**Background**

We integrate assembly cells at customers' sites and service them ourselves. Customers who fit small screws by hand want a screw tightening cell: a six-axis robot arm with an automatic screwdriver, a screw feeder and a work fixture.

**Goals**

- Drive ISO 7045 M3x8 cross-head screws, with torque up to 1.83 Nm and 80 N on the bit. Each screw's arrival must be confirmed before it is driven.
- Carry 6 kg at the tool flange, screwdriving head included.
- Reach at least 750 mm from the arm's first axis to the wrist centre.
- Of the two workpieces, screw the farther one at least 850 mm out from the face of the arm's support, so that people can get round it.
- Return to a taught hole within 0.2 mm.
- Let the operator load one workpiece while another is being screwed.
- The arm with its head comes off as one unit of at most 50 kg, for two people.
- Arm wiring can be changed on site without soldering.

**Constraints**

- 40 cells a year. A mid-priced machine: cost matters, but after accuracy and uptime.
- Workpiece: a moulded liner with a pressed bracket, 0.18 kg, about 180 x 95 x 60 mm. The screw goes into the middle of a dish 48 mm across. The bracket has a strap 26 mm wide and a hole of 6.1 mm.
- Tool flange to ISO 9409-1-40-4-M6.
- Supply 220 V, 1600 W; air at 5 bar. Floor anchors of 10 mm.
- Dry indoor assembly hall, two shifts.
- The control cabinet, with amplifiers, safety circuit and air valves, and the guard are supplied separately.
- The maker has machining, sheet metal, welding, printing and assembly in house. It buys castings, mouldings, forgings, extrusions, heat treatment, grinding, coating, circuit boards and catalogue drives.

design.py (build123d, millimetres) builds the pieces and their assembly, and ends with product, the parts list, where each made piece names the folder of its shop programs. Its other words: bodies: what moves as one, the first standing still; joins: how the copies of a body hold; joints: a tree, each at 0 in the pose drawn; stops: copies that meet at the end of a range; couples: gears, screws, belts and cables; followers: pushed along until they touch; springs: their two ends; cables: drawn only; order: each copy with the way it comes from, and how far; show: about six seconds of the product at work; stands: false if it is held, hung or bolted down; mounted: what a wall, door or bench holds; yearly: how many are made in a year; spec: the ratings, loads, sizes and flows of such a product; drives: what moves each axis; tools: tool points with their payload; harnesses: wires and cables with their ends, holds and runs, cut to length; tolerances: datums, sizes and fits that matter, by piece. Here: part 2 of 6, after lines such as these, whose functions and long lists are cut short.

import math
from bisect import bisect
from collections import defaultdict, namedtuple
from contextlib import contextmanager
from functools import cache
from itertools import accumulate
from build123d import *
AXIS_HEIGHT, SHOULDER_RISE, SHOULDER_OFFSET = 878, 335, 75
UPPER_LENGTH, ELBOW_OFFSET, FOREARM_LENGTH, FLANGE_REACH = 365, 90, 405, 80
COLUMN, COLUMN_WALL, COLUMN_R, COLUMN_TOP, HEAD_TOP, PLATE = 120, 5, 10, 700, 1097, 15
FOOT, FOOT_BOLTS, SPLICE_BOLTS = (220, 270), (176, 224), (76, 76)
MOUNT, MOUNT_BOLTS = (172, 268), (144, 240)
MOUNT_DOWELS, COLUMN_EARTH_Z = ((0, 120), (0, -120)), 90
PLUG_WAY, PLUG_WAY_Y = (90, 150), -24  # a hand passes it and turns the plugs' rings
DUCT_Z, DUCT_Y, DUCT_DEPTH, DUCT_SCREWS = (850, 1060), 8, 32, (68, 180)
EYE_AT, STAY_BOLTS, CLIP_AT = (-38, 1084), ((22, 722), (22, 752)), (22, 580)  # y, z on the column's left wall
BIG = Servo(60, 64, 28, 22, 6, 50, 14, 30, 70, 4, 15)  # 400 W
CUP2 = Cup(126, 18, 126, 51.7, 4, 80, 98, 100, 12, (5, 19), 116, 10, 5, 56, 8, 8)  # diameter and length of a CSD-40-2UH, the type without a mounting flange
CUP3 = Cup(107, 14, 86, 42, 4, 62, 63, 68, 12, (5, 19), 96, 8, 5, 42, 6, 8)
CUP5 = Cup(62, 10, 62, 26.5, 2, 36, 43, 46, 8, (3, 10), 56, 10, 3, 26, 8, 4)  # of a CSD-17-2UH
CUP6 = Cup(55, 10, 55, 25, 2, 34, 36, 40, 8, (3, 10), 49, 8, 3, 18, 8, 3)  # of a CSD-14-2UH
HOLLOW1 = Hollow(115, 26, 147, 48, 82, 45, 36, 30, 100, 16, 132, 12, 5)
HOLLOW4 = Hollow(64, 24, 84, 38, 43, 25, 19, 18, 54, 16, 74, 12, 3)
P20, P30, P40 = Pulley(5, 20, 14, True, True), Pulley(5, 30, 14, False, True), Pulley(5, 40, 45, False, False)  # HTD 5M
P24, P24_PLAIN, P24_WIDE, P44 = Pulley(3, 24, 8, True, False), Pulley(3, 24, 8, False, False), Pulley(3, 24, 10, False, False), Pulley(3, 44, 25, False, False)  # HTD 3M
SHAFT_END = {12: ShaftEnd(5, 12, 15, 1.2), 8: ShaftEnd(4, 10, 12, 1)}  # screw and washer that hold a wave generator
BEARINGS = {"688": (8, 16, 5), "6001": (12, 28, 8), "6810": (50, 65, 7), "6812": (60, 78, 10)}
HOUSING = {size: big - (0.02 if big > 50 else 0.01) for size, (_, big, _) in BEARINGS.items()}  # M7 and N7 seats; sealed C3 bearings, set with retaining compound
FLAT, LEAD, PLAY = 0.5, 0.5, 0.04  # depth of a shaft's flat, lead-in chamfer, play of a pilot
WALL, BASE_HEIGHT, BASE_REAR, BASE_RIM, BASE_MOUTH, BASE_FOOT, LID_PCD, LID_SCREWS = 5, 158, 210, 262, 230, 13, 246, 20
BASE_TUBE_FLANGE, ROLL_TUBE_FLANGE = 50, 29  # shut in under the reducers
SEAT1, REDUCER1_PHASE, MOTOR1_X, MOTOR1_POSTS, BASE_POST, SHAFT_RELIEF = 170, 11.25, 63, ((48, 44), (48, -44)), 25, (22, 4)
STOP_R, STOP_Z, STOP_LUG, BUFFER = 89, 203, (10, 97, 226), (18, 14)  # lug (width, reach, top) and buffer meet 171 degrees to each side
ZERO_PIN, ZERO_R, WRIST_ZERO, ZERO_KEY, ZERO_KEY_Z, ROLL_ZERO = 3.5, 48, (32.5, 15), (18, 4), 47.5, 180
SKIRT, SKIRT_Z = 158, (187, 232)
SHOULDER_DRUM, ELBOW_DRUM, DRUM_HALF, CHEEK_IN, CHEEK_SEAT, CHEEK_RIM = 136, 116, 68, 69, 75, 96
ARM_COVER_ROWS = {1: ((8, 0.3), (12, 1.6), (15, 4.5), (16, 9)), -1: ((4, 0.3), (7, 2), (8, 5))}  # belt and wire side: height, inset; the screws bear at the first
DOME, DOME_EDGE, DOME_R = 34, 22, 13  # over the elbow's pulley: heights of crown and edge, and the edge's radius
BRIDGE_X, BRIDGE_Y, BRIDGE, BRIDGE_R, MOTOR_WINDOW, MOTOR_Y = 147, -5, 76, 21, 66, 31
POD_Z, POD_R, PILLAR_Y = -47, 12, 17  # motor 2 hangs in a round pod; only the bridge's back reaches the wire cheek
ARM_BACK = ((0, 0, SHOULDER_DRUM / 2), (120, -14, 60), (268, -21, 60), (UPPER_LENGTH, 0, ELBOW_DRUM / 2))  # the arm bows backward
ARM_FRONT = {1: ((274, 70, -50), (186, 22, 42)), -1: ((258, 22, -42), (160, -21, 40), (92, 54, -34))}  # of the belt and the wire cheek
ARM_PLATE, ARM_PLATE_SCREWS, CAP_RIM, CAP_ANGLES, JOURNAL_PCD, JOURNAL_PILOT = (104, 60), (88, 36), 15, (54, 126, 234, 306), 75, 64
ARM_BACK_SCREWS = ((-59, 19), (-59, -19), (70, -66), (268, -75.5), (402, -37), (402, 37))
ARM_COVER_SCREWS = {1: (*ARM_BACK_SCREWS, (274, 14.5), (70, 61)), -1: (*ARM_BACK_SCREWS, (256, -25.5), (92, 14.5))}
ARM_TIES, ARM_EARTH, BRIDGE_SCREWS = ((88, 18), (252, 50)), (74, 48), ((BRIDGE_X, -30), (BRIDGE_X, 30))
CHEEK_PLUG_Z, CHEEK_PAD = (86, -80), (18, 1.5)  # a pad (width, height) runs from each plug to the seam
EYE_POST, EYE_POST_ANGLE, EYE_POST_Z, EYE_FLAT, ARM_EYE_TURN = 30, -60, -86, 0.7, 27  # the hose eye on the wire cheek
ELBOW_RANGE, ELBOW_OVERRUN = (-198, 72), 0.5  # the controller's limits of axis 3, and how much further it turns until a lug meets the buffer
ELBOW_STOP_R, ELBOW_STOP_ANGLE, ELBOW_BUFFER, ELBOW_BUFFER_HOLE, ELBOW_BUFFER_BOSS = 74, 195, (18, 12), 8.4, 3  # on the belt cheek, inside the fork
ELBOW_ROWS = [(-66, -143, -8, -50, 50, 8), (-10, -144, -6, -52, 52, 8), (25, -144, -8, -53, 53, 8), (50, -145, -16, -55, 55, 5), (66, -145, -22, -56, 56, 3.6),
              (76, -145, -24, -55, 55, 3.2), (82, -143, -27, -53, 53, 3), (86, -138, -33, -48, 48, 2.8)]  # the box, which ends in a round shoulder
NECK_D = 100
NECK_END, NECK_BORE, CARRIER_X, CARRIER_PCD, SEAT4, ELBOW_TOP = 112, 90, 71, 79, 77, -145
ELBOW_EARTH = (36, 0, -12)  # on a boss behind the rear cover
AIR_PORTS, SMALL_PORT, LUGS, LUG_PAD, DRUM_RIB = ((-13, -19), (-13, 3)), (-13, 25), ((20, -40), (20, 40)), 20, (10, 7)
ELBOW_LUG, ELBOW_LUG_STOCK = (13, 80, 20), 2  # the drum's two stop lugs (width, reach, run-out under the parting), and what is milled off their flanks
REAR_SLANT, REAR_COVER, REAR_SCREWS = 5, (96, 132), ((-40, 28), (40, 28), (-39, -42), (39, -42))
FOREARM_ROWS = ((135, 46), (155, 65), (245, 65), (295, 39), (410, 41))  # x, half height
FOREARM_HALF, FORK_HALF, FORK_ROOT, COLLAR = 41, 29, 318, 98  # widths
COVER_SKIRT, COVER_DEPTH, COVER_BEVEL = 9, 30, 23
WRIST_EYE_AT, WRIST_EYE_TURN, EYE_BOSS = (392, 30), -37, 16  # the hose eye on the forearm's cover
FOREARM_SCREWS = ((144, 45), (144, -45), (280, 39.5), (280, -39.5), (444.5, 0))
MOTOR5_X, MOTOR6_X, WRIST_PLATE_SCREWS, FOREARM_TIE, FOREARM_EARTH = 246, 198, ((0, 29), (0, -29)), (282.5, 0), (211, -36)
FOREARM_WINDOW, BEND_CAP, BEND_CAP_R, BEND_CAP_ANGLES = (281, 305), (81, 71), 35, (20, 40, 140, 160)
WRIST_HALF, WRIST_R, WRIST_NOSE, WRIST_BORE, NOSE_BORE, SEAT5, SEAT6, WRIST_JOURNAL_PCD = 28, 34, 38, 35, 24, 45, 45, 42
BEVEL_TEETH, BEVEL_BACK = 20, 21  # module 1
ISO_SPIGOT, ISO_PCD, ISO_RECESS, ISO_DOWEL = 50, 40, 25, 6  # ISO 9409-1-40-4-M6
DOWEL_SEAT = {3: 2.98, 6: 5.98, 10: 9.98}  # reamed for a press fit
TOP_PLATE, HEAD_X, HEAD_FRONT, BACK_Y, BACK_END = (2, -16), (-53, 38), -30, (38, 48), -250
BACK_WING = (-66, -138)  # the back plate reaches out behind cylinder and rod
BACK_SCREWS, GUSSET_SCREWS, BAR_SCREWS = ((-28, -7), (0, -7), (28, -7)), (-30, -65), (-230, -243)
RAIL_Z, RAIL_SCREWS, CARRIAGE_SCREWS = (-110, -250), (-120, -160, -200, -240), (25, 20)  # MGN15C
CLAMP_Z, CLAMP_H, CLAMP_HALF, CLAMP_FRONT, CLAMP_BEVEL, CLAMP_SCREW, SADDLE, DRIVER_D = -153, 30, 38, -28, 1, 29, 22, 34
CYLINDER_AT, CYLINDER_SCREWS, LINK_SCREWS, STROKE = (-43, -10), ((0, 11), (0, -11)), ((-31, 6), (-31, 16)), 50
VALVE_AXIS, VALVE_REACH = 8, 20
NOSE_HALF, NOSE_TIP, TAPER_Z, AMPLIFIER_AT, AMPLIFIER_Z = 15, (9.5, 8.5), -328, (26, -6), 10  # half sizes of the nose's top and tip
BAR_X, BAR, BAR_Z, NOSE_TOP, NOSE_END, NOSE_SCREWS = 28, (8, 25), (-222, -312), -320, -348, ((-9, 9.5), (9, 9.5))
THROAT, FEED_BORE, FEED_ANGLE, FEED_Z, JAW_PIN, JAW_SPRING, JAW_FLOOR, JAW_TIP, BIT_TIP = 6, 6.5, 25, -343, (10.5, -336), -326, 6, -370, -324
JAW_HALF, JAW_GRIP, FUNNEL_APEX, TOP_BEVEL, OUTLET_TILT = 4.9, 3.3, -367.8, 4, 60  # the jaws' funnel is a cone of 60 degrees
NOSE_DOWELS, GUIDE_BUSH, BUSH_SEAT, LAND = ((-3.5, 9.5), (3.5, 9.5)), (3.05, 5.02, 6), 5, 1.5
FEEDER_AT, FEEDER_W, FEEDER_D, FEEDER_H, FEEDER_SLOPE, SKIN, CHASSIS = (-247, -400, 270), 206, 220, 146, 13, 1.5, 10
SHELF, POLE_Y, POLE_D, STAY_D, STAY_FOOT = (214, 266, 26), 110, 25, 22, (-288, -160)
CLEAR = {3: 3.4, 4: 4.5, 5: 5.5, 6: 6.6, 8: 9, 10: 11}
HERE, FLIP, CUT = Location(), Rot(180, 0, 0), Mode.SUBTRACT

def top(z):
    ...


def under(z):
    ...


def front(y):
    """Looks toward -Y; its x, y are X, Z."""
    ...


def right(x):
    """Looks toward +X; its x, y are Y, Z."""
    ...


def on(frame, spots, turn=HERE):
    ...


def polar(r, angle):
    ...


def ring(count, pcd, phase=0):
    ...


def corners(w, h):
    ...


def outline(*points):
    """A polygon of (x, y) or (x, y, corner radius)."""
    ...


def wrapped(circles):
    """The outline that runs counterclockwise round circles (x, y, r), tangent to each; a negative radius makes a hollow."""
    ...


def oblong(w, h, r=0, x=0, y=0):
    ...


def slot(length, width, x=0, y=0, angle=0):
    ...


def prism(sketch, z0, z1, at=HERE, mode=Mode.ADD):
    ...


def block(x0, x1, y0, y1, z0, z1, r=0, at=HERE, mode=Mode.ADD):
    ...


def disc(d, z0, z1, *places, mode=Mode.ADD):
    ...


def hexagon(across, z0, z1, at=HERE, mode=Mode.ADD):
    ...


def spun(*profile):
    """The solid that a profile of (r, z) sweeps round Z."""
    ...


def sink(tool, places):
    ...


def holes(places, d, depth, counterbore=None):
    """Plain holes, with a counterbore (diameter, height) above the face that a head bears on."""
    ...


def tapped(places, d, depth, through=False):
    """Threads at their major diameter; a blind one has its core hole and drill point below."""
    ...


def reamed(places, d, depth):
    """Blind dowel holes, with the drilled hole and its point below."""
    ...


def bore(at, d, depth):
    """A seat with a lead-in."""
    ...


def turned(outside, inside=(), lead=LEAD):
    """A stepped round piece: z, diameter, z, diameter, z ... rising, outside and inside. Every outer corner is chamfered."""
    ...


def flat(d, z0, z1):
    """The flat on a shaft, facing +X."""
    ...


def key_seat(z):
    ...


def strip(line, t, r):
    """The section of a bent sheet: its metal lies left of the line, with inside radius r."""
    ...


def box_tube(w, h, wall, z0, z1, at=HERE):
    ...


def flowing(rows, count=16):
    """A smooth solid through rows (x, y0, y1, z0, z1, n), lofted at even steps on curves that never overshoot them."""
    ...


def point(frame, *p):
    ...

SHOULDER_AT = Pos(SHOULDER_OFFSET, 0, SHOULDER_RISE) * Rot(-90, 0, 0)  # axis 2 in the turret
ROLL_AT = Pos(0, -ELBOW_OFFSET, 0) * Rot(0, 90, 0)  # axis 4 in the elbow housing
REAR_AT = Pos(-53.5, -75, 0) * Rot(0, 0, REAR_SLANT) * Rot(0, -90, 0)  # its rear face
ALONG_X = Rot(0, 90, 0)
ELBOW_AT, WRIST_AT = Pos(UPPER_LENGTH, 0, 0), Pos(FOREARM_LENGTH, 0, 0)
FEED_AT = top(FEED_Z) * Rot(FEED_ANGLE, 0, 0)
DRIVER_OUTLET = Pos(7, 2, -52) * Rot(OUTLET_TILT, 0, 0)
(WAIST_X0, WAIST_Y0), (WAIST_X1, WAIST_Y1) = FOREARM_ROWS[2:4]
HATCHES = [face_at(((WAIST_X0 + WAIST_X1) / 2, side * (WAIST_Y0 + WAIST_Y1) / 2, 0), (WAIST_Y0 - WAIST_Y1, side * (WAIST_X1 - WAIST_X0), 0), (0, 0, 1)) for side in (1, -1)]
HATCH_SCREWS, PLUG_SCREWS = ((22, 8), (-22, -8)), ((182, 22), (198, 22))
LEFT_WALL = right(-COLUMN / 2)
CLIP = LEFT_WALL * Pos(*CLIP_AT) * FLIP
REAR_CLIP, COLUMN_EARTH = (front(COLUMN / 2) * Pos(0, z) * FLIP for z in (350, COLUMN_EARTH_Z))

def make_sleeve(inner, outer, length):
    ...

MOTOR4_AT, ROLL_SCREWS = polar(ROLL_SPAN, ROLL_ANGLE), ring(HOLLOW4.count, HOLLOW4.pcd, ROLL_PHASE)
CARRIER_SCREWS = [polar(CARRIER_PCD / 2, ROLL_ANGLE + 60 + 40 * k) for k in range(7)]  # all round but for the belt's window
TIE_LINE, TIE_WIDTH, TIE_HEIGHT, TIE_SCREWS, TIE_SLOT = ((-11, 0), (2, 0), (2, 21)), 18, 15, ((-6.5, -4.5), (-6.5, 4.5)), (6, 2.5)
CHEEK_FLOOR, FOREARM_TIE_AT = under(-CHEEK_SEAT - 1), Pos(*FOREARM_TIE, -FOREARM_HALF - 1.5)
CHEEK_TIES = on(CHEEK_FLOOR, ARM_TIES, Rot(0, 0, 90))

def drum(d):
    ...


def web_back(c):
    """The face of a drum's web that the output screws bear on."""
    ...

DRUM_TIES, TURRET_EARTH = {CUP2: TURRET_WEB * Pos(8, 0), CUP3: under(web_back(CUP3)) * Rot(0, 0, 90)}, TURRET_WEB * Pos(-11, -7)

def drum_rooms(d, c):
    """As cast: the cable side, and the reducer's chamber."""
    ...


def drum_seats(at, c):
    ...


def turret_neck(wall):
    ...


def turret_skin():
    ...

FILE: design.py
@cache
def turret_room():
    with BuildPart() as part:
        add(turret_neck(6))
        disc(SHOULDER_DRUM, web_back(CUP2) - 1.6, DRUM_HALF, SHOULDER_AT, mode=CUT)
        add([SHOULDER_AT * room for room in drum_rooms(SHOULDER_DRUM, CUP2)])
        disc(HOLLOW1.flange - 5, SKIRT_Z[0] - 4, SEAT1 + HOLLOW1.length - 2)
        disc(31, SKIRT_Z[0], 228)
    return part.part


def make_turret():
    seat = SEAT1 + HOLLOW1.length
    with BuildPart() as part:
        add(turret_skin())
        add(turret_room(), mode=CUT)
        drum_seats(SHOULDER_AT, CUP2)
        tapped([SHOULDER_AT * TURRET_EARTH], 4, 8, True)
        bore(under(SKIRT_Z[0]), HOLLOW1.flange, seat - SKIRT_Z[0])
        bore(under(seat), BASE_TUBE_FLANGE, 6)
        tapped(on(under(seat), ring(HOLLOW1.out_count, HOLLOW1.out_pcd)), 5, 9.3)
        holes([Pos(STOP_R, 0, STOP_LUG[2] + 1)], ZERO_PIN, STOP_LUG[2] - STOP_Z)
    return part.part


# ---------------------------------------------------------------- upper arm
FORKS, FORK_CUTTER = ((-SHOULDER_DRUM, BRIDGE_X - BRIDGE / 2), (BRIDGE_X + BRIDGE / 2, UPPER_LENGTH + SHOULDER_DRUM)), 63
CHEEK_PLUGS = on(right(UPPER_LENGTH + ELBOW_DRUM / 2 + CHEEK_PAD[1]), [(0, z) for z in CHEEK_PLUG_Z])
EYE_POST_WAY = ELBOW_AT * Rot(0, 0, EYE_POST_ANGLE)
EYE_POST_AT = EYE_POST_WAY * right(ELBOW_DRUM / 2 - EYE_FLAT) * Pos(0, EYE_POST_Z)
BRIDGE_WALLS = (front(BRIDGE_Y - SHOULDER_DRUM / 2), front(SHOULDER_DRUM / 2) * FLIP)
ELBOW_STOP_AT = ELBOW_AT * Pos(*polar(ELBOW_STOP_R, ELBOW_STOP_ANGLE))
ELBOW_STOP_SEAT = CHEEK_SEAT + ELBOW_BUFFER_BOSS
MOTOR_PLATES = on(Pos(BRIDGE_X, BRIDGE_Y, CHEEK_SEAT), ((0, MOTOR_Y), (0, -MOTOR_Y)))


def cap_screws(c):
    return [polar(c.pilot / 2 + 4, angle) for angle in CAP_ANGLES]


def arm_outline(side, inset=0, facing=1):
    """Of the belt cheek (1) or the wire cheek (-1); facing -1 shows it from below."""
    return wrapped([(x, facing * y, r - inset) for x, y, r in (ARM_BACK + ARM_FRONT[side])[::facing]])


def bridge(wall=0):
    """Square where the motors' flanges sit, round below them."""
    w, h, back, end = BRIDGE - 2 * wall, SHOULDER_DRUM - 2 * wall, BRIDGE_Y - SHOULDER_DRUM / 2, CHEEK_SEAT + wall
    plan = lambda r: oblong(w, h, r, BRIDGE_X, BRIDGE_Y)
    with BuildPart() as part:
        prism(plan(BRIDGE_R - wall), -end, 40)
        loft([top(40) * plan(BRIDGE_R - wall), top(60) * plan(9 - wall)])
        prism(plan(9 - wall), 60, end)
    with BuildPart() as pod:
        prism(oblong(w + 4, 2 * h, BRIDGE_R + 2 - wall, BRIDGE_X, BRIDGE_Y + 2 - h / 2), POD_Z + wall, end)
        fillet(pod.edges().group_by(Axis.Z)[0], POD_R + 4 - wall)
        block(BRIDGE_X - w / 2 - 3, BRIDGE_X + w / 2 + 3, 2 * back, PILLAR_Y - wall, -end, 0, BRIDGE_R + 3 - wall)
        add(part.part, mode=Mode.INTERSECT)
    return pod.part


def cheek_pads():
    (width, height), length = CHEEK_PAD, 50
    with BuildPart() as part:
        for z in CHEEK_PLUG_Z:
            prism(slot(length, width, 0, z - math.copysign(length - width, z) / 2, 90), -3, 3, right(UPPER_LENGTH + ELBOW_DRUM / 2))
        disc(ELBOW_DRUM + 2 * height, -CHEEK_RIM, CHEEK_RIM, ELBOW_AT, mode=Mode.INTERSECT)
    return part.part


@cache
def upper_arm_skin(stock=0):
    with BuildPart() as part:
        for side in (1, -1):
            prism(arm_outline(side), side * (CHEEK_IN - 2), side * (CHEEK_RIM + stock))
        add(bridge())
        disc(16, BRIDGE_Y - 4, 0, *on(BRIDGE_WALLS[1], BRIDGE_SCREWS))  # feet that it is screwed down on for milling
        add(cheek_pads())
        prism(oblong(24, 16), 0, 2, EYE_POST_AT, CUT)
    return part.part


@cache
def upper_arm_room():
    with BuildPart() as part:
        for side in (1, -1):
            prism(arm_outline(side, 4.5), side * (CHEEK_SEAT + 1), side * (CHEEK_RIM + 4))
            disc(10, 0, side * (CHEEK_RIM + 4), *on(HERE, ARM_COVER_SCREWS[side]), mode=CUT)
        disc(14, -CHEEK_RIM - 4, 0, EYE_POST_WAY * Pos(ELBOW_DRUM / 2 - 6, 0), mode=CUT)
        disc(ELBOW_BUFFER[0], 0, ELBOW_STOP_SEAT + 2, ELBOW_STOP_AT, mode=CUT)
        add(bridge(WALL))
    return part.part


def make_upper_arm():
    """Two cheeks and a bridge that holds motors 2 and 3; belts run in one cheek, wires in the other."""
    with BuildPart() as part:
        add(upper_arm_skin())
        for x0, x1 in FORKS:
            block(x0 + 1, x1 - 1, -CHEEK_IN, CHEEK_IN, -SHOULDER_DRUM, SHOULDER_DRUM, FORK_CUTTER / 2, front(0), CUT)
        add(upper_arm_room(), mode=CUT)
        prism(oblong(ARM_PLATE[0] + 6, SHOULDER_DRUM - 11, 6.5, BRIDGE_X, BRIDGE_Y), CHEEK_SEAT, CHEEK_SEAT + 2, mode=CUT)
        tapped([place for plate in MOTOR_PLATES for place in on(plate, corners(*ARM_PLATE_SCREWS))], 4, 12, True)
        for at, c, phase in ((HERE, CUP2, 0), (ELBOW_AT, CUP3, 22.5)):
            disc(c.pilot + CAP_RIM + 1, CHEEK_SEAT, CHEEK_RIM, at, mode=CUT)
            disc(88, CHEEK_SEAT, CHEEK_SEAT + 2, at * FLIP, mode=CUT)
            bore(at * top(CHEEK_SEAT), c.pilot, 6)
            bore(at * under(-CHEEK_SEAT), JOURNAL_PILOT, 6)
            holes(on(at * top(CHEEK_SEAT), ring(c.count, c.pcd, phase)), CLEAR[5], 6, (9.5, 2))
            tapped(on(at * top(CHEEK_SEAT), cap_screws(c)) + on(at * under(-CHEEK_SEAT), ring(4, JOURNAL_PCD, 45)), 4, 6, True)
            holes([at * Pos(0, ZERO_R, -CHEEK_IN)], ZERO_PIN, 8)
        disc(ELBOW_BUFFER[0] + 1, ELBOW_STOP_SEAT, CHEEK_RIM, ELBOW_STOP_AT, mode=CUT)
        holes([ELBOW_STOP_AT * top(ELBOW_STOP_SEAT)], ELBOW_BUFFER_HOLE, ELBOW_STOP_SEAT - CHEEK_IN)
        tapped([CHEEK_FLOOR * Pos(*ARM_EARTH), *(place for tie in CHEEK_TIES for place in on(tie, TIE_SCREWS))], 4, 9, True)
        tapped([place for wall in BRIDGE_WALLS for place in on(wall, BRIDGE_SCREWS)], 4, WALL - BRIDGE_Y + 0.5, True)
        tapped(CHEEK_PLUGS, 5, WALL + CHEEK_PAD[1], True)
        tapped([EYE_POST_AT], 8, 13, True)
        tapped(on(top(CHEEK_RIM), ARM_COVER_SCREWS[1]) + on(top(-CHEEK_RIM), ARM_COVER_SCREWS[-1], FLIP), 4, 10)
    return part.part


def dome(wall, rim, low):
    r = ELBOW_DRUM / 2 + 0.3 - rim
    with BuildPart() as part:
        with BuildSketch(Plane.XZ) as section:
            with BuildLine():
                crown = TangentArc((0, DOME - wall), (r - DOME_EDGE / 50, DOME_EDGE - wall + rim / 3), tangent=(1, 0))
                Polyline(crown @ 1, (r - low / 50, low), (0, low), crown @ 0)
            make_face()
            fillet(section.vertices().sort_by(Axis.Y)[-2], DOME_R - rim)
        revolve(axis=Axis.Z)
    return ELBOW_AT * part.part


@cache
def arm_cover_casting(side, stock=0):
    rows = ARM_COVER_ROWS[side]
    with BuildPart() as part:
        loft([top(z) * arm_outline(side, inset, side) for z, inset in ((-stock, -stock * rows[0][1] / rows[0][0]), *rows)], ruled=True)
        if side > 0:
            add(dome(0, 0, -stock))
    with BuildPart() as room:
        loft([top(z) * arm_outline(side, inset, side) for z, inset in ((-2, 10), (rows[-1][0] - 6, 10.6), (rows[-1][0] - 4, 12.5))], ruled=True)
        if side > 0:
            add(dome(WALL, 6, -2))
            disc(12, -2, DOME, *on(HERE, ARM_BACK_SCREWS[-2:]), mode=CUT)
    return part.part, room.part


def arm_cover(side):
    (skin, room), seat = arm_cover_casting(side), ARM_COVER_ROWS[side][0][0]
    with BuildPart() as part:
        add(skin)
        add(room, mode=CUT)
        holes([Pos(x, side * y, seat) for x, y in ARM_COVER_SCREWS[side]], CLEAR[4], seat, (7.5, DOME))
    return part.part


def make_belt_cover():
    return arm_cover(1)


def make_wire_cover():
    return arm_cover(-1)


def input_cap(c):
    """Centres a reducer in the cheek by its register, and carries the input bearings on both sides of a shoulder"""
    with BuildPart() as part:
        turned((-11, 36, -10, c.pilot - PLAY, 0, c.pilot + CAP_RIM, 5, 36, 7), (-11, HOUSING["6001"], -3, 24, -1, HOUSING["6001"], 7))
        holes(on(top(5), cap_screws(c)), CLEAR[4], 5)
        if c is CUP2:
            holes(on(top(5), ring(c.count, c.pcd)), 10.5, 5)  # room for the heads of the reducer's screws
    return part.part


def make_shoulder_cap():
    return input_cap(CUP2)


def make_elbow_cap():
    return input_cap(CUP3)


def end_thread(place, d):
    tapped([place], SHAFT_END[d].screw, SHAFT_END[d].length)


def make_input_shaft():
    with BuildPart() as part:
        turned((-24.5, 12.01, 7, P30.bore - 0.02, 23))
        flat(12, -24.5, -10.5)
        key_seat(BIG.belt_z)
        end_thread(under(-24.5), 12)
    return part.part


def make_journal():  # the hollow pivot opposite a reducer; it floats in its bearing, 1 mm off the shoulder
    with BuildPart() as part:
        turned((-18, 59.98, -7, JOURNAL_PILOT - PLAY, 0, 85, 4), (-18, 50, 4), lead=0.7)
        holes(on(top(4), ring(4, JOURNAL_PCD, 45)), CLEAR[4], 4)
    return part.part


# ---------------------------------------------------------------- elbow housing
LUG_TO_BUFFER = (ELBOW_LUG[0] + ELBOW_BUFFER[0]) / 2 - ELBOW_LUG_STOCK  # middle to middle, as they meet
ELBOW_LUGS = {side: Rot(0, 0, ELBOW_STOP_ANGLE - 90 - limit + side * (ELBOW_OVERRUN + math.degrees(math.asin(LUG_TO_BUFFER / ELBOW_STOP_R))))
              for side, limit in zip((1, -1), ELBOW_RANGE)}  # of the backward and the forward stop


def elbow_lug():
    """A drafted rib with a flared root, which runs out into the drum under the parting"""
    (width, reach, run_out), root = ELBOW_LUG, ELBOW_DRUM / 2 - 1
    half = lambda y, side: [(root - 2, side * (y + 6)), (root, side * y, 4), (reach, side * y, 2.5)][::side]
    with BuildPart() as part:
        loft([Pos(x, 0, z) * outline(*half(y, -1), *half(y, 1)) for x, y, z in ((root - reach, width / 2, -run_out), (1.5, width / 2 + 1.5, 0), (0, width / 2, DRUM_HALF - 1))], ruled=True)
    return part.part


def crown_pads():
    """Faced bosses under the lugs and the ports."""
    with BuildSketch() as sketch:
        for d, spots in ((LUG_PAD, LUGS), (19, AIR_PORTS), (15, [SMALL_PORT])):
            with Locations(*spots):
                Circle(d / 2)
    return sketch.sketch


@cache
def elbow_skin(stock=0):
    with BuildPart() as part:
        add(flowing(ELBOW_ROWS, 26))
        block(-90, 90, -90, 90, stock, 40, at=REAR_AT, mode=CUT)
        disc(NECK_D, CARRIER_X, NECK_END + stock, ROLL_AT)
        add(drum(ELBOW_DRUM))
        extrude(top(DRUM_HALF - 23) * oblong(*DRUM_RIB, 2.5, y=-ELBOW_DRUM / 2), 22, taper=2)
        add([at * elbow_lug() for at in ELBOW_LUGS.values()])
        prism(crown_pads(), -16, stock, front(ELBOW_TOP))
    return part.part


@cache
def elbow_room():
    with BuildPart() as part:
        add(flowing([(x, y0 + WALL, y1 - WALL, z0 + WALL, z1 - WALL, n) for x, y0, y1, z0, z1, n in ELBOW_ROWS[:5]]))
        disc(150, CARRIER_X - 11, NECK_END, ROLL_AT, mode=CUT)
        disc(ELBOW_DRUM - 2, web_back(CUP3) - 1.6, DRUM_HALF, mode=CUT)
        for x, y in REAR_SCREWS:
            prism(slot(24, 11, x + math.copysign(6.5, x), y), -14, 20, REAR_AT, CUT)
        prism(slot(24, 11, 6.5), -12, 2, REAR_AT * Pos(*ELBOW_EARTH), CUT)
        disc(14, -19, 0, *on(front(ELBOW_TOP), LUGS), mode=CUT)
        add(drum_rooms(ELBOW_DRUM, CUP3))
        disc(68, CARRIER_X - 14, NECK_END, ROLL_AT)
        disc(NECK_BORE - 4, CARRIER_X + 2, NECK_END + 4, ROLL_AT)
        prism(outline((-22, 14), (26, 6), (22, 60, 13), (-4, 62, 13)), CARRIER_X - 14, CARRIER_X + 2.5, ROLL_AT)
    return part.part


def make_elbow_housing():
    d, high = ELBOW_BUFFER
    with BuildPart() as part:
        add(elbow_skin())
        add(elbow_room(), mode=CUT)
        drum_seats(HERE, CUP3)
        for side, at in ELBOW_LUGS.items():  # the flanks that meet the buffer
            prism(oblong(d + 12, d, d / 2 - 0.5, ELBOW_STOP_R + 3, -side * LUG_TO_BUFFER), CHEEK_IN - high - 1, DRUM_HALF, at, CUT)
        bore(ROLL_AT * top(NECK_END), NECK_BORE, NECK_END - CARRIER_X)
        tapped(on(ROLL_AT * top(CARRIER_X), CARRIER_SCREWS), 5, 11, True)
        prism(slot(*ZERO_KEY, NECK_END, -ELBOW_OFFSET), ZERO_KEY_Z, DRUM_HALF, mode=CUT)
        disc(14, 0, 3, REAR_AT * Pos(*ELBOW_EARTH), mode=CUT)
        tapped([REAR_AT * Pos(*ELBOW_EARTH)], 4, 12, True)
        tapped(on(REAR_AT, REAR_SCREWS), 4, 9)
        tapped(on(front(ELBOW_TOP), LUGS), 6, 12)
        tapped(on(front(ELBOW_TOP), AIR_PORTS), 10, 12, True)
        tapped(on(front(ELBOW_TOP), [SMALL_PORT]), 8, 12, True)
    return part.part


def make_elbow_cover():
    with BuildPart() as part:
        prism(oblong(*REAR_COVER, 16), 0, 3)
        holes(on(top(3), REAR_SCREWS), CLEAR[4], 3)
    return part.part


def make_air_port():
    with BuildPart() as part:
        disc(10, -7, 0)
        hexagon(16, 0, 7)
        turned((7, 13, 15))
        hexagon(5, 9, 15, mode=CUT)
    return part.part


def make_small_port():
    with BuildPart() as part:
        turned((-7, 8, 0, 14, 3, 11, 10))
        hexagon(4, 5, 10, mode=CUT)
    return part.part


def make_roll_carrier():  # pulley 44 passes its bore
    with BuildPart() as part:
        turned((0, NECK_BORE - 0.1, 8), (0, 45, SEAT4 - CARRIER_X, HOLLOW4.body, 8))
        holes(on(top(8), CARRIER_SCREWS), CLEAR[5], 8)
        holes(on(top(8), ROLL_SCREWS), CLEAR[3], 8)
    return part.part


def make_roll_cable_tube():
    with BuildPart() as part:
        turned((-HOLLOW4.length - HOLLOW4.tail - 3, 18, 0, ROLL_TUBE_FLANGE + 0.06, 6), (-HOLLOW4.length - HOLLOW4.tail - 3, 15, 6))
    return part.part


# ---------------------------------------------------------------- forearm
def forearm_outline(inset=0, r=8):
    """The side view: a wide root for the two motors, a waist, and a round end about the wrist."""
    line = [Vector(FOREARM_ROWS[0][0], 0), *map(Vector, FOREARM_ROWS)]
    ways = [(b - a).normalized() for a, b in zip(line, line[1:])]
    side = [p + Vector(a.Y + b.Y, -a.X - b.X) * (inset / (1 + a.dot(b))) for p, a, b in zip(line[1:], ways, ways[1:] + ways[-1:])]
    with BuildSketch() as sketch:
        with BuildLine():
            FilletPolyline(*[(p.X, p.Y) for p in side[::-1]], *[(p.X, -p.Y) for p in side], radius=r)
            ThreePointArc((side[-1].X, -side[-1].Y), (sum(FOREARM_ROWS[-1]) - inset, 0), side[-1])
        make_face()
    return sketch.sketch

@cache
def forearm_skin(stock=0):
    with BuildPart() as part:
        prism(forearm_outline(), -FOREARM_HALF - stock, FOREARM_HALF + stock)
        add(ALONG_X * spun((0, NECK_END + 1 - stock), (COLLAR / 2, NECK_END + 1 - stock), (COLLAR / 2, 131, 3), (40.5, 134.5), (40, 137), (0, 137)))
        root = FOREARM_ROWS[0][0]
        prism(outline((root + 0.1, -42), (root - 1, 0), (root + 0.1, 42)), -FOREARM_HALF, FOREARM_HALF)  # draft
    return part.part


@cache
def forearm_room():
    with BuildPart() as part:
        prism(forearm_outline(WALL), 6 - FOREARM_HALF, FOREARM_HALF - 6)
        block(FORK_ROOT - 6, 2 * FOREARM_LENGTH, -COLLAR, COLLAR, -COLLAR, COLLAR, mode=CUT)
        disc(11, FOREARM_HALF - 14, FOREARM_HALF, *on(HERE, FOREARM_SCREWS[:4]), *on(FLIP, FOREARM_SCREWS[:4]), mode=CUT)
        disc(62, 123, 142, ALONG_X)
        block(MOTOR6_X - 22, MOTOR5_X + 22, -22, 22, -FOREARM_HALF - 4, FOREARM_HALF + 4, 4)
        for side, x in ((1, MOTOR6_X), (-1, MOTOR5_X)):
            block(x - 21, x + 21, -46, -10, side * 30, side * (FOREARM_HALF + 4), 6)
        block(*FOREARM_WINDOW, -17, 17, -FOREARM_HALF - 4, FOREARM_HALF + 4, 6)
    return part.part


def wrist_gap(stock=0):
    with BuildPart() as part:
        block(FORK_ROOT, FOREARM_LENGTH + 90, stock - FORK_HALF, FORK_HALF - stock, -COLLAR, COLLAR, 11, front(0))
    return part.part


BEND_CAP_SCREWS = [polar(BEND_CAP_R, side * angle) for side in (1, -1) for angle in BEND_CAP_ANGLES]


def make_forearm():
    seat = SEAT4 + HOLLOW4.length
    with BuildPart() as part:
        add(forearm_skin())
        add(forearm_room(), mode=CUT)
        add(wrist_gap(), mode=CUT)
        bore(ALONG_X * under(NECK_END + 1), HOLLOW4.flange, seat - NECK_END - 1)
        bore(ALONG_X * under(seat), ROLL_TUBE_FLANGE, 6)
        holes([ALONG_X * under(seat)], 19, 10)
        tapped(on(ALONG_X * under(seat), ring(HOLLOW4.out_count, HOLLOW4.out_pcd)), 3, 8)
        bore(WRIST_AT * top(FOREARM_HALF), CUP5.body, FOREARM_HALF - FORK_HALF)
        tapped(on(WRIST_AT * top(FOREARM_HALF), BEND_CAP_SCREWS), 3, 8)
        bore(WRIST_AT * under(-FOREARM_HALF), HOUSING["6810"], BEARINGS["6810"][2])
        disc(61, -FOREARM_HALF, 0, WRIST_AT, mode=CUT)
        for side, x in ((HERE, MOTOR5_X), (FLIP, MOTOR6_X)):
            tapped(on(side * top(FOREARM_HALF), FOREARM_SCREWS), 4, 8)
            tapped(on(side * Pos(x, 0, FOREARM_HALF), WRIST_PLATE_SCREWS), 4, 6, True)
        tapped(on(FOREARM_TIE_AT * top(1.5), TIE_SCREWS, FLIP), 4, 6, True)
        tapped([Pos(*FOREARM_EARTH, 6 - FOREARM_HALF)], 4, 6, True)
        holes([WRIST_AT * Pos(*WRIST_ZERO, -FORK_HALF)], ZERO_PIN, FOREARM_HALF - FORK_HALF)
        prism(slot(*ZERO_KEY, NECK_END + 1), ZERO_KEY_Z, COLLAR, Rot(ROLL_ZERO, 0, 0), CUT)
        for hatch in HATCHES:
            holes([hatch], 20, WALL + 1)
            tapped(on(hatch, HATCH_SCREWS), 3, WALL + 0.01, True)
        tapped(on(front(-WAIST_Y0), PLUG_SCREWS), 4, WALL, True)
    return part.part


@cache
def forearm_cover_casting(stock=0):
    with BuildPart() as room:
        loft([top(z) * forearm_outline(inset, 6) for z, inset in ((-stock, 4 - 0.05 * stock), (COVER_SKIRT - 1, 4.4), (COVER_DEPTH - 3.8, COVER_BEVEL + 1.4))], ruled=True)
        sink(spun((0, -3), (6.5, -3), (7.5, COVER_DEPTH), (0, COVER_DEPTH)), on(HERE, FOREARM_SCREWS))
        sink(spun((0, 11.5), (5.5, 11.5), (6.5, COVER_DEPTH), (0, COVER_DEPTH)), [Pos(*WRIST_EYE_AT)])
    with BuildPart() as part:
        loft([top(z) * forearm_outline(inset) for z, inset in ((-stock, -0.05 * stock), (COVER_SKIRT, 0.45), (COVER_DEPTH, COVER_BEVEL))], ruled=True)
        add(Pos(*WRIST_EYE_AT) * spun((0, COVER_SKIRT), (EYE_BOSS / 2 + 1, COVER_SKIRT), (EYE_BOSS / 2, COVER_DEPTH), (0, COVER_DEPTH)))
    return part.part, room.part


def make_forearm_cover():
    skin, room = forearm_cover_casting()
    with BuildPart() as part:
        add(skin)
        add(room, mode=CUT)
        holes(on(top(10), FOREARM_SCREWS), CLEAR[4], 10, (8.5, COVER_DEPTH))
        tapped([Pos(*WRIST_EYE_AT, COVER_DEPTH)], 8, 12)
    return part.part


def make_forearm_hatch():
    with BuildPart() as part:
        prism(oblong(68, 44, 5), 0, 2)
        holes(on(top(2), HATCH_SCREWS), CLEAR[3], 2)
    return part.part


# ---------------------------------------------------------------- wrist
def make_wrist_body():
    floor = SEAT5 - CUP5.length
    x, y = polar(WRIST_R, 80)
    with BuildPart() as part:
        with BuildSketch() as side:
            with BuildLine():
                ThreePointArc((x, y), (-WRIST_R, 0), (x, -y))
                Polyline((x, -y), (WRIST_NOSE, -WRIST_HALF), (WRIST_NOSE, WRIST_HALF), (x, y))
            make_face()
        extrude(side.sketch, WRIST_HALF, both=True)
        disc(CUP5.body + 1, floor + 1.5, WRIST_HALF, mode=CUT)
        sink(make_sleeve(CUP5.pcd - 7, CUP5.body + 1, 3.5), [top(floor - 2)])  # the heads of the reducer's screws run in it
        bore(top(floor + 1.5), CUP5.hub, 1.5)
        bore(under(-WRIST_HALF), WRIST_BORE, WRIST_HALF + floor - 3.5)
        holes(on(top(floor), ring(CUP5.out_count, CUP5.out_pcd, 22.5)), CLEAR[4], 3.5)
        tapped(on(under(-WRIST_HALF), ring(4, WRIST_JOURNAL_PCD, 45)), 3, 10)
        holes([Pos(*WRIST_ZERO, -WRIST_HALF) * FLIP], ZERO_PIN, 5)
        bore(right(WRIST_NOSE), NOSE_BORE, WRIST_NOSE - 10)
        tapped(on(right(WRIST_NOSE), ring(CUP6.count, CUP6.pcd)), 3, 7)
    return part.part


def make_bend_cap():
    """Reducer 5, a plain drum, is screwed up against it; its skirt stands on the fork, whose bore centres the drum"""
    skirt, boss = FOREARM_HALF - SEAT5, FOREARM_SCREWS[-1][0] - FOREARM_LENGTH
    with BuildPart() as part:
        prism(slot(*BEND_CAP), skirt, 4)
        disc(CUP5.body + 0.5, skirt, 0, mode=CUT)
        block(0, boss, -8, 8, skirt, 0, mode=CUT)
        prism(slot(32, 16, boss + 8), skirt, 4, mode=CUT)  # room for the cover's boss
        for d, low, high in ((CUP5.pilot - PLAY, -2, 0), (CUP5.body, 4, 6), (24, -3, 10)):
            disc(d, low, high)
        disc(13.5, -3, 10, mode=CUT)
        for mouth in (top(10), under(-3)):
            bore(mouth, HOUSING["688"], BEARINGS["688"][2])
        tapped(on(top(6), ring(CUP5.count, CUP5.pcd)), 3, 6, True)
        holes(on(top(1), BEND_CAP_SCREWS), CLEAR[3], 1 - skirt, (6, 3))
    return part.part


def make_bend_shaft():
    with BuildPart() as part:
        turned((-9.5, 8.01, 10, P24_WIDE.bore - 0.02, 20), lead=0.3)
        flat(8, -9.5, -2.5)
        flat(P24_WIDE.bore, 12, 20)
        end_thread(under(-9.5), 8)
    return part.part


def make_wrist_journal():  # second pivot of axis 5, floating in its bearing, and housing of the cross shaft
    with BuildPart() as part:
        turned((BEVEL_BACK, WRIST_BORE - PLAY, WRIST_HALF, 49.98, FOREARM_HALF + 1, 54, 44, 24, 55), (BEVEL_BACK, HOUSING["688"], 53, 13.5, 55))
        holes(on(top(44), ring(4, WRIST_JOURNAL_PCD, 45)), CLEAR[3], 44 - WRIST_HALF)
    return part.part


def make_bearing_spacer():
    with BuildPart() as part:
        turned((0, 15.9, 22), (0, 13.5, 22), lead=0.2)
    return part.part


def make_cross_shaft():
    with BuildPart() as part:
        turned((9, 8.01, 65), lead=0.3)
        flat(8, 9, 19)
        flat(8, 56, 65)
    return part.part


def make_flange_cap():
    with BuildPart() as part:
        turned((BEVEL_BACK, NOSE_BORE - PLAY, WRIST_NOSE, CUP6.flange, SEAT6, CUP6.pilot - PLAY, SEAT6 + 2), (BEVEL_BACK, HOUSING["688"], BEVEL_BACK + 10, 13.5, SEAT6 + 2))
        holes(on(top(SEAT6), ring(CUP6.count, CUP6.pcd)), CLEAR[3], SEAT6 - WRIST_NOSE)
    return part.part


def make_flange_shaft():
    with BuildPart() as part:
        turned((9, 8.01, BEVEL_BACK + 10, 10, SEAT6 + CUP6.grip[0], 8.01, SEAT6 + 9.5), lead=0.3)
        flat(8, 9, 19)
        flat(8, SEAT6 + CUP6.grip[0], SEAT6 + 9.5)
        end_thread(top(SEAT6 + 9.5), 8)
    return part.part


def make_tool_flange():
    """ISO 9409-1-40-4-M6; its face is z = 0."""
    back = FLANGE_REACH - SEAT6 - CUP6.length
    with BuildPart() as part:
        turned((0, ISO_SPIGOT - PLAY, 8.5, 32, back, 11 - PLAY, back + 2), (0, ISO_RECESS, 4, 6.5, back + 2))
        tapped(on(top(8.5), ring(4, ISO_PCD, 45)), 6, 8.5, True)
        holes([Pos(ISO_PCD / 2, 0, 8.5)], DOWEL_SEAT[6], 8.5)
        holes(on(top(back), ring(CUP6.out_count, CUP6.out_pcd)), CLEAR[3], back)
    return part.part


# ---------------------------------------------------------------- column
ANCHORS = [(i * FOOT_BOLTS[0] / 2, j * FOOT_BOLTS[1] / 2) for i in (-1, 0, 1) for j in (-1, 0, 1) if i or j]
DUCT_AT = LEFT_WALL * Pos(DUCT_Y, sum(DUCT_Z) / 2) * FLIP


def make_foot_plate():
    with BuildPart() as part:
        prism(oblong(*FOOT, 10), 0, PLATE)
        holes(on(top(PLATE), ANCHORS), CLEAR[10], PLATE)
        holes([top(PLATE)], 40, PLATE)  # vent
    return part.part


def make_column():
    with BuildPart() as part:
        box_tube(COLUMN, COLUMN, COLUMN_WALL, PLATE, COLUMN_TOP)
        tapped([CLIP, REAR_CLIP], 6, COLUMN_WALL, True)
        tapped([COLUMN_EARTH], 4, COLUMN_WALL, True)
    return part.part


def splice_plate(d):
    with BuildPart() as part:
        prism(oblong(COLUMN - 2 * COLUMN_WALL - 0.2, COLUMN - 2 * COLUMN_WALL - 0.2, 6), 0, PLATE)
        holes([top(PLATE)], 60, PLATE)
        holes(on(top(PLATE), corners(*SPLICE_BOLTS)), d, PLATE)
    return part.part


def make_column_top_plate():
    return splice_plate(10)


def make_head_floor_plate():
    return splice_plate(CLEAR[10])


def make_column_head():
    with BuildPart() as part:
        box_tube(COLUMN, COLUMN, COLUMN_WALL, COLUMN_TOP, HEAD_TOP)
        prism(oblong(*PLUG_WAY, 20, 0, AXIS_HEIGHT + PLUG_WAY_Y), -COLUMN, COLUMN, front(0), CUT)
        tapped(on(DUCT_AT, corners(*DUCT_SCREWS)) + on(LEFT_WALL, STAY_BOLTS, FLIP), 6, COLUMN_WALL, True)
        tapped(on(LEFT_WALL, [EYE_AT], FLIP), 8, COLUMN_WALL, True)
    return part.part


def make_mounting_plate(stock=0):
    """Faced after welding; the face stays bare, which earths the column's head."""
    with BuildPart() as part:
        prism(oblong(*MOUNT, 14), -PLATE, stock)
        prism(oblong(*PLUG_WAY, 20, 0, PLUG_WAY_Y), -PLATE, stock, mode=CUT)
        tapped(on(top(stock), corners(*MOUNT_BOLTS)), 10, PLATE + stock, True)
        holes(on(top(stock), MOUNT_DOWELS), DOWEL_SEAT[10], PLATE + stock)
    return part.part


def make_tube_plug(w, h, wall):
    with BuildPart() as part:
        prism(oblong(w, h, 2 * wall), 0, 3)
        prism(oblong(w - 2 * wall, h - 2 * wall, wall), -6, 0)
        prism(oblong(w - 2 * wall - 5, h - 2 * wall - 5, 2), -6, 0, mode=CUT)
    return part.part


DUCT_LINE = ((-42, 0), (-22, 0), (-22, DUCT_DEPTH), (22, DUCT_DEPTH), (22, 0), (42, 0))


def make_hose_duct():
    half = (DUCT_Z[1] - DUCT_Z[0]) / 2
    with BuildPart() as part:
        prism(strip(DUCT_LINE, 2, 2), -half, half, front(0))
        holes(on(top(2), corners(*DUCT_SCREWS)), CLEAR[6], 2)
    return part.part


def make_hose_eye():
    with BuildPart() as part:
        disc(8, -8, 0)
        disc(15, 0, 9)
        add(top(21) * ALONG_X * spun((8.5, -3, 1), (14, -3, 2), (14, 3, 2), (8.5, 3, 1)))
    return part.part


def make_cable_clip(d):
    with BuildPart() as part:
        prism(oblong(12, 10, 1), 0, 1.5)
        disc(d + 2.6, -4, 4, top(d / 2 + 2.5) * ALONG_X)
        disc(d + 0.05, -4, 4, top(d / 2 + 2.5) * ALONG_X, mode=CUT)
    return part.part


def make_hose_clip():
    with BuildPart() as part:
        block(-8, 22, -14, 14, 0, 13, 3)
        disc(10.1, -15, 15, Pos(13, 0, 6.5) * Rot(90, 0, 0), mode=CUT)
        holes([top(13)], CLEAR[6], 13)
    return part.part


def make_rating_plate():
    with BuildPart() as part:
        prism(oblong(30, 29, 1), 0, 1)
    return part.part


# ---------------------------------------------------------------- screwdriving head
BACK = front(BACK_Y[0])
GUSSET_X = HEAD_X[1] - 5
BACK_SPOTS = [(GUSSET_X, z) for z in GUSSET_SCREWS] + [(x, z) for x in (-BAR_X, BAR_X) for z in BAR_SCREWS]
BAR_Y = BACK_Y[0] - BAR[1] / 2
BAR_ENDS = ((0, -6), (0, 6))


def make_top_plate():
    with BuildPart() as part:
        block(*HEAD_X, HEAD_FRONT, BACK_Y[0], *TOP_PLATE)
        chamfer(part.edges().group_by(Axis.Z)[-1].sort_by(Axis.X)[0], TOP_BEVEL)
        bore(top(TOP_PLATE[0]), ISO_SPIGOT, TOP_PLATE[0])
        holes(on(under(-9), ring(4, ISO_PCD, 45)), CLEAR[6], 9, (11, 7))
        holes([Pos(ISO_PCD / 2, 0)], ISO_DOWEL, -TOP_PLATE[1])
        holes(on(Pos(*CYLINDER_AT, -3), CYLINDER_SCREWS) + [Pos(GUSSET_X, 0, -3)], CLEAR[4], 13, (7.5, 5))
        tapped(on(BACK, BACK_SCREWS, FLIP), 5, 11.5)
    return part.part


def make_back_plate():
    """Two lands line up the rail between them and the nose bars beside them."""
    with BuildPart() as part:
        half, (x, z) = HEAD_X[1], BACK_WING
        prism(outline((half, TOP_PLATE[0]), (x, TOP_PLATE[0], 3), (x, z, 3), (-half, z, 9), (-half, BACK_END), (half, BACK_END)), BACK_Y[0] - BACK_Y[1], 0, BACK)
        for side in (1, -1):
            block(side * 7.6, side * (BAR_X - BAR[0] / 2), BACK_Y[0] - LAND, BACK_Y[0], *RAIL_Z)
        holes(on(BACK, BACK_SCREWS), CLEAR[5], 10)
        holes(on(BACK, BACK_SPOTS), CLEAR[4], 10)
        tapped(on(BACK, [(0, z) for z in RAIL_SCREWS]), 3, 10, True)
    return part.part


def make_head_gusset():
    with BuildPart() as part:
        prism(outline((HEAD_FRONT, TOP_PLATE[1]), (BACK_Y[0], TOP_PLATE[1]), (BACK_Y[0], -95), (BACK_Y[0] - 6, -95), (HEAD_FRONT, TOP_PLATE[1] - 6)), -5, 5, right(GUSSET_X))
        tapped(on(BACK, BACK_SPOTS[:2], FLIP) + [Pos(GUSSET_X, 0, TOP_PLATE[1])], 4, 11.5)
    return part.part


def make_rail():
    with BuildPart() as part:
        prism(outline((-7.5, 0), (-7.5, -5), (-6.2, -6.5), (-7.5, -8), (-7.5, -10), (7.5, -10), (7.5, -8), (6.2, -6.5), (7.5, -5), (7.5, 0)), *RAIL_Z, Pos(0, BACK_Y[0]))
        holes(on(BACK * top(5.5), [(0, z) for z in RAIL_SCREWS]), 3.5, 5.5, (6, 4.5))
    return part.part


def make_carriage():
    with BuildPart() as part:
        prism(outline((-16, -4), (-7.55, -4), (-7.55, -5.03), (-6.27, -6.5), (-7.55, -7.97), (-7.55, -10.05), (7.55, -10.05), (7.55, -7.97), (6.27, -6.5), (7.55, -5.03), (7.55, -4), (16, -4), (16, -16), (-16, -16)),
              CLAMP_Z - 21, CLAMP_Z + 21, Pos(0, BACK_Y[0]))
        holes(on(front(SADDLE) * Pos(0, CLAMP_Z), corners(*CARRIAGE_SCREWS)), 3, 5)
    return part.part


CLAMP_TOP, CLAMP_SPOTS = CLAMP_Z + CLAMP_H / 2, ((-CLAMP_SCREW, CLAMP_Z), (CLAMP_SCREW, CLAMP_Z))


def make_driver_saddle(groove=True):
    with BuildPart() as part:
        block(-CLAMP_HALF, CLAMP_HALF, 0.5, SADDLE + LAND, CLAMP_TOP - CLAMP_H, CLAMP_TOP)
        if groove:
            block(-16.1, 16.1, SADDLE, SADDLE + LAND, CLAMP_TOP - CLAMP_H, CLAMP_TOP, mode=CUT)  # centres it on the carriage
        holes([top(CLAMP_TOP)], DRIVER_D, CLAMP_H)
        holes(on(front(SADDLE - 4) * Pos(0, CLAMP_Z), corners(*CARRIAGE_SCREWS)), CLEAR[3], 4, (6.5, 18))
        tapped(on(front(0.5), CLAMP_SPOTS), 5, 12)
        tapped(on(top(CLAMP_TOP), LINK_SCREWS), 4, 9.5)
    return part.part


def make_driver_clamp():
    with BuildPart() as part:
        block(-CLAMP_HALF, CLAMP_HALF, CLAMP_FRONT, -0.5, CLAMP_TOP - CLAMP_H, CLAMP_TOP)
        chamfer(part.edges().group_by(Axis.Y)[0], CLAMP_BEVEL)
        holes([top(CLAMP_TOP)], DRIVER_D, CLAMP_H)
        holes(on(front(-21), CLAMP_SPOTS), CLEAR[5], 21, (9.5, 7))
    return part.part


def make_rod_link():
    x, y = CYLINDER_AT
    with BuildPart() as part:
        prism(outline((x - 11, y - 18, 2), (-23, y - 18, 2), (-23, SADDLE, 2), (x - 11, SADDLE, 2)), CLAMP_TOP, CLAMP_TOP + 8)
        holes(on(top(CLAMP_TOP + 8), [*LINK_SCREWS, CYLINDER_AT]), CLEAR[4], 8)
    return part.part


def make_cylinder(w, h, length, bore_d, rod, stroke, mounts, through):
    """A free-mount air cylinder standing on its rear face; its ports look toward -X."""
    with BuildPart() as part:
        prism(oblong(w, h, 1.5), 0, length)
        disc(bore_d, length - 14 - stroke - 8, length - 14, mode=CUT)
        disc(rod + 0.06, length - 14, length, mode=CUT)
        holes(on(HERE, mounts, FLIP), *((CLEAR[4], length) if through else (4, 10)))
    return part.part


def make_piston(bore_d, rod, start, end, thread):
    with BuildPart() as part:
        disc(bore_d - 0.06, start, start + 8)
        disc(rod, start + 8, end)
        holes([top(end)], thread, 11)
    return part.part


SLIDE_BODY, SLIDE_PORTS = 92, ((9, 41), (9, 86))


def make_slide_cylinder():
    with BuildPart() as part:
        add(make_cylinder(18, 32, SLIDE_BODY, 16, 8, STROKE, CYLINDER_SCREWS, False))
        holes(on(right(-9), SLIDE_PORTS, FLIP), 5, 5)
    return part.part


def make_flow_valve():
    """Banjo, lock nut and needle."""
    with BuildPart() as part:
        disc(5, -3.5, 0)
        hexagon(8, 0, 3)
        turned((3, 9.5, 13, 7, 15, 3, 17, 6, 21))
        disc(7, 0, 6, top(VALVE_AXIS) * ALONG_X)
    return part.part


def make_valve_elbow():
    with BuildPart() as part:
        turned((6, 11, VALVE_REACH - 3, 7, VALVE_REACH - 2, 10, VALVE_REACH))
    return part.part


def make_push_fitting():
    with BuildPart() as part:
        disc(5, -3.5, 0)
        hexagon(8, 0, 4)
        turned((4, 8, 11))
    return part.part


def make_reed_switch():
    with BuildPart() as part:
        block(-2, 2, -4, 0, -11, 11, 0.8)
    return part.part


def make_driver_shell():
    with BuildPart() as part:
        prism(oblong(40, 38, 7), -118, -57)
        prism(oblong(35, 33, 6), -57, -52)
        loft([top(-118) * oblong(40, 38, 7), top(-134) * oblong(DRIVER_D + 0.6, DRIVER_D + 0.6, 16)])
        disc(DRIVER_D, -220, -134)
        add(spun((0, -220), (DRIVER_D / 2 + 0.8, -220), (DRIVER_D / 2 + 0.8, -208), (DRIVER_D / 2, -206), (0, -206)))
        disc(DRIVER_D - 5, -220, -125, mode=CUT)
        prism(oblong(35, 33, 5), -116, -59, mode=CUT)
        block(-16, -4, -1.5, 1.5, -52, -45, 1)
        add(DRIVER_OUTLET * spun((0, -1), (4.5, -1, 2), (3.5, 14), (0, 14)))
        prism(outline((-8, -112), (8, -112), (8, -126, 6), (-8, -126, 6)), -0.6, 1, front(-19), CUT)
        for angle in (-26, -12, 12, 26):
            prism(slot(5, 2, 0, -199, 90), -3, 1, Rot(0, 0, angle) * front(-DRIVER_D / 2), CUT)
        holes(on(front(-19), [(-3, -60), (-13, -114), (13, -114)]), 4, 1)
    return part.part


def make_driver_motor():
    with BuildPart() as part:
        turned((-220, DRIVER_D - 5, -127), (-220, 8.1, -150))
    return part.part


def make_driver_panel():
    with BuildPart() as part:
        prism(oblong(27, 24, 1.5, 0, -97), 0, 1, front(-19))
        block(-11, -1, -99, -93, 0.6, 1, at=front(-19), mode=CUT)
        disc(3.5, 1, 2, *on(front(-19) * Pos(6, -100), corners(6, 8)))
    return part.part


def make_driver_ring():
    with BuildPart() as part:
        add(spun((10, -220), (DRIVER_D / 2, -220), (DRIVER_D / 2 - 0.5, -230, 1), (10, -230)))
    return part.part


def make_torque_nut():
    with BuildPart() as part:
        add(spun((4.05, -220), (10, -220), (10, -230), (14, -230), (13.5, -243, 3), (8, -251), (4.05, -251)))
    return part.part


def make_driver_spindle():
    with BuildPart() as part:
        turned((-260, 12, -251.1, 8, -150.1))
        hexagon(6.35, -260, -244, mode=CUT)  # ISO 1173 E 6.3
    return part.part


def make_bit():
    with BuildPart() as part:
        hexagon(6.35, -261, -244)
        add(spun((0, BIT_TIP), (0.4, BIT_TIP), (1.5, BIT_TIP + 2.5), (1.5, -261), (0, -261)))
        with PolarLocations(0, 4):
            add(Solid.make_box(2, 2, 4, Plane((0.35, 0.35, BIT_TIP))), mode=CUT)
    return part.part


def make_nose_bar():
    with BuildPart() as part:
        prism(oblong(*BAR), *BAR_Z)
        tapped(on(front(BAR[1] / 2), [(0, z) for z in BAR_SCREWS], FLIP) + on(under(BAR_Z[1]), BAR_ENDS), 4, 11.5)
        reamed([under(BAR_Z[1])], 3, 5)
    return part.part


def make_nose_plate():
    """Dowelled to bars and nose. It ends behind the bit, which drops out once the nose is off."""
    half = BAR_X + BAR[0] / 2
    with BuildPart() as part:
        prism(outline((-half, BACK_Y[0], 2), (-half, 12, 4), (-16, 4.5, 4), (19, 4.5, 4), (19, AMPLIFIER_AT[1] - 7, 4), (half, AMPLIFIER_AT[1] - 7, 4), (half, BACK_Y[0], 2)), NOSE_TOP, BAR_Z[1])
        tapped([Pos(*AMPLIFIER_AT, BAR_Z[1])], 8, 8, True)
        holes([place for x in (-BAR_X, BAR_X) for place in on(Pos(x, BAR_Y, BAR_Z[1]), BAR_ENDS)], CLEAR[4], 8)
        holes(on(top(BAR_Z[1]), NOSE_SCREWS), CLEAR[3], 8)
        holes(on(top(BAR_Z[1]), [(-BAR_X, BAR_Y), (BAR_X, BAR_Y), *NOSE_DOWELS]), DOWEL_SEAT[3], 8)
    return part.part


def make_thumb_screw(length):
    with BuildPart() as part:
        turned((-length, 3, 0, 6, 5, 12, 7.5), lead=0.3)
    return part.part


FEED_MOUTH, FEED_SEAT, FEED_END, FEED_D, UNION = 21, 19.5, 57, 10, (44.2, 72)
SENSOR_Z, SENSOR_SCREWS = (31, 41), ((-10.5, -2.5), (10.5, -2.5))


def nose_blank():
    """The nose's side view, with the jaws' slots."""
    tip, rear = JAW_TIP + 3, NOSE_TIP[1]
    with BuildPart() as part:
        prism(outline((13, NOSE_TOP), (13, -340), (rear, tip), (-rear, tip), (-11.5, -333, 4.5), point(FEED_AT, 0, -7, FEED_MOUTH)[1:], point(FEED_AT, 0, 9.38, FEED_MOUTH)[1:2] + [NOSE_TOP]), -NOSE_HALF, NOSE_HALF, right(0))
        for side in (1, -1):
            block(side * JAW_FLOOR, side * NOSE_HALF, -5, 5, tip, NOSE_TOP, mode=CUT)
            holes([Rot(0, 0, 90 - 90 * side) * right(JAW_FLOOR) * Pos(0, JAW_SPRING)], 4.2, 1.5)
    return part.part


def make_nose(stock=0):
    """One tapered body, whose cheeks guide the jaws down to their tips. The slanted feed bore meets the bit's bore above the jaws."""
    with BuildPart() as part:
        add(nose_blank())
        block(-NOSE_HALF, NOSE_HALF, -5, 5, JAW_TIP, NOSE_END, mode=CUT)
        for side in (1, -1):
            prism(outline((side * NOSE_HALF, TAPER_Z), (side * NOSE_TIP[0], JAW_TIP), (side * NOSE_HALF, JAW_TIP)), -20, 20, front(0), CUT)
            holes([front(13) * Pos(side * JAW_PIN[0], JAW_PIN[1]) * FLIP], DOWEL_SEAT[3], 26)
        holes([top(NOSE_TOP)], 3.4, 24)
        holes([top(NOSE_TOP)], BUSH_SEAT - 2 * stock, GUIDE_BUSH[2])
        holes([under(NOSE_END)], THROAT + 0.6, 8)
        reamed(on(top(NOSE_TOP), NOSE_DOWELS), 3, 5)
        holes([FEED_AT * top(FEED_SEAT)], FEED_BORE, FEED_SEAT, (FEED_D, FEED_MOUTH))
        tapped(on(FEED_AT * top(FEED_MOUTH + 1), SENSOR_SCREWS), 3, 7)
        tapped(on(top(NOSE_TOP), NOSE_SCREWS), 3, 9)
    return part.part


def make_feed_pipe():
    """Of plastic, so that the screw is the only metal in the ring sensor; its flange keeps the sensor a bore's width off the steel nose."""
    with BuildPart() as part:
        prism(outline((-5, 6.5, 2), (5, 6.5, 2), (14, 0, 3), (14, -7, 2), (-14, -7, 2), (-14, 0, 3)), FEED_MOUTH, SENSOR_Z[0])
        disc(FEED_D - 0.1, FEED_SEAT + 0.1, FEED_MOUTH)
        disc(FEED_D, SENSOR_Z[0], FEED_END)
        disc(FEED_BORE, FEED_SEAT, FEED_END, mode=CUT)
        holes(on(top(SENSOR_Z[0]), SENSOR_SCREWS), CLEAR[3], SENSOR_Z[0] - FEED_MOUTH)
    return part.part


def make_hose_union():
    """A toothed collet at each end grips pipe and hose."""
    with BuildPart() as part:
        turned((UNION[0], 12.5, UNION[0] + 3, 14, UNION[1] - 3, 12.5, UNION[1]), (UNION[0], FEED_D - 0.02, FEED_END, FEED_BORE, FEED_END + 2, FEED_D, UNION[1]), lead=0.2)
    return part.part


def make_ring_sensor():
    with BuildPart() as part:
        prism(outline((-5, 6.5, 2), (5, 6.5, 2), (14, 0, 3), (14, -15, 12), (-14, -15, 12), (-14, 0, 3)), *SENSOR_Z)
        block(1, 12, -22, -8, *SENSOR_Z, 3)
        disc(FEED_D + 0.1, *SENSOR_Z, mode=CUT)
        disc(CLEAR[3], *SENSOR_Z, *on(HERE, SENSOR_SCREWS), mode=CUT)
    return part.part


def make_sensor_amplifier():
    """A threaded barrel; its head takes the ring's lead and the plug of the cable to the cabinet."""
    with BuildPart() as part:
        turned((-16, 8, 0))
        hexagon(11, 0, 4)
        turned((4, 11, AMPLIFIER_Z + 6), lead=1.5)
        disc(8, 0, 7, top(AMPLIFIER_Z) * ALONG_X)
    return part.part


def make_sensor_plug():
    with BuildPart() as part:
        add(top(AMPLIFIER_Z) * ALONG_X * spun((0, 7), (4.5, 7), (4.5, 15, 3), (0, 15)))
        disc(5, AMPLIFIER_Z, AMPLIFIER_Z + 8, Pos(10.5, 0))
    return part.part


def make_jaw(stock=0):
    (x, z), mouth, funnel = JAW_PIN, NOSE_END - 1, lambda d: (d / 2, FUNNEL_APEX + d / 2 / math.tan(math.radians(30)))
    with BuildPart() as part:
        prism(outline((JAW_FLOOR + 2, -322), (NOSE_HALF, -322), (NOSE_HALF, TAPER_Z), (NOSE_TIP[0], JAW_TIP), (0.1, JAW_TIP), (0.1, NOSE_END - 1), (JAW_FLOOR, NOSE_END - 1, 1.6), (JAW_FLOOR, z - 7), (JAW_FLOOR + 1.5, z)), -JAW_HALF - stock, JAW_HALF + stock, front(0))
        sink(spun((0, mouth), (THROAT / 2 + 0.75, mouth), (THROAT / 2, mouth - 1.3), funnel(THROAT), funnel(JAW_GRIP), (JAW_GRIP / 2, JAW_TIP), (0, JAW_TIP)), [HERE])
        holes([front(-6) * Pos(x, z)], 3.1, 12)
        holes([right(JAW_FLOOR + 1.5) * Pos(0, JAW_SPRING) * FLIP], 4.2, 4.5)
    return part.part


# ---------------------------------------------------------------- feeder
SHELF_LINE = ((-2, -SHELF[2]), (-2, -2), (SHELF[1] - 6, -2), (SHELF[1] - 6, -SHELF[2]))
ROOF_RISE = math.tan(math.radians(FEEDER_SLOPE))
HOOD_LINE = ((FEEDER_D, 0), (FEEDER_D, FEEDER_H + FEEDER_D * ROOF_RISE), (0, FEEDER_H), (0, 0))
STAY_X, STAY_Y, STAY_SLEEVE = -COLUMN / 2 - STAY_D / 2, STAY_BOLTS[0][0], 12
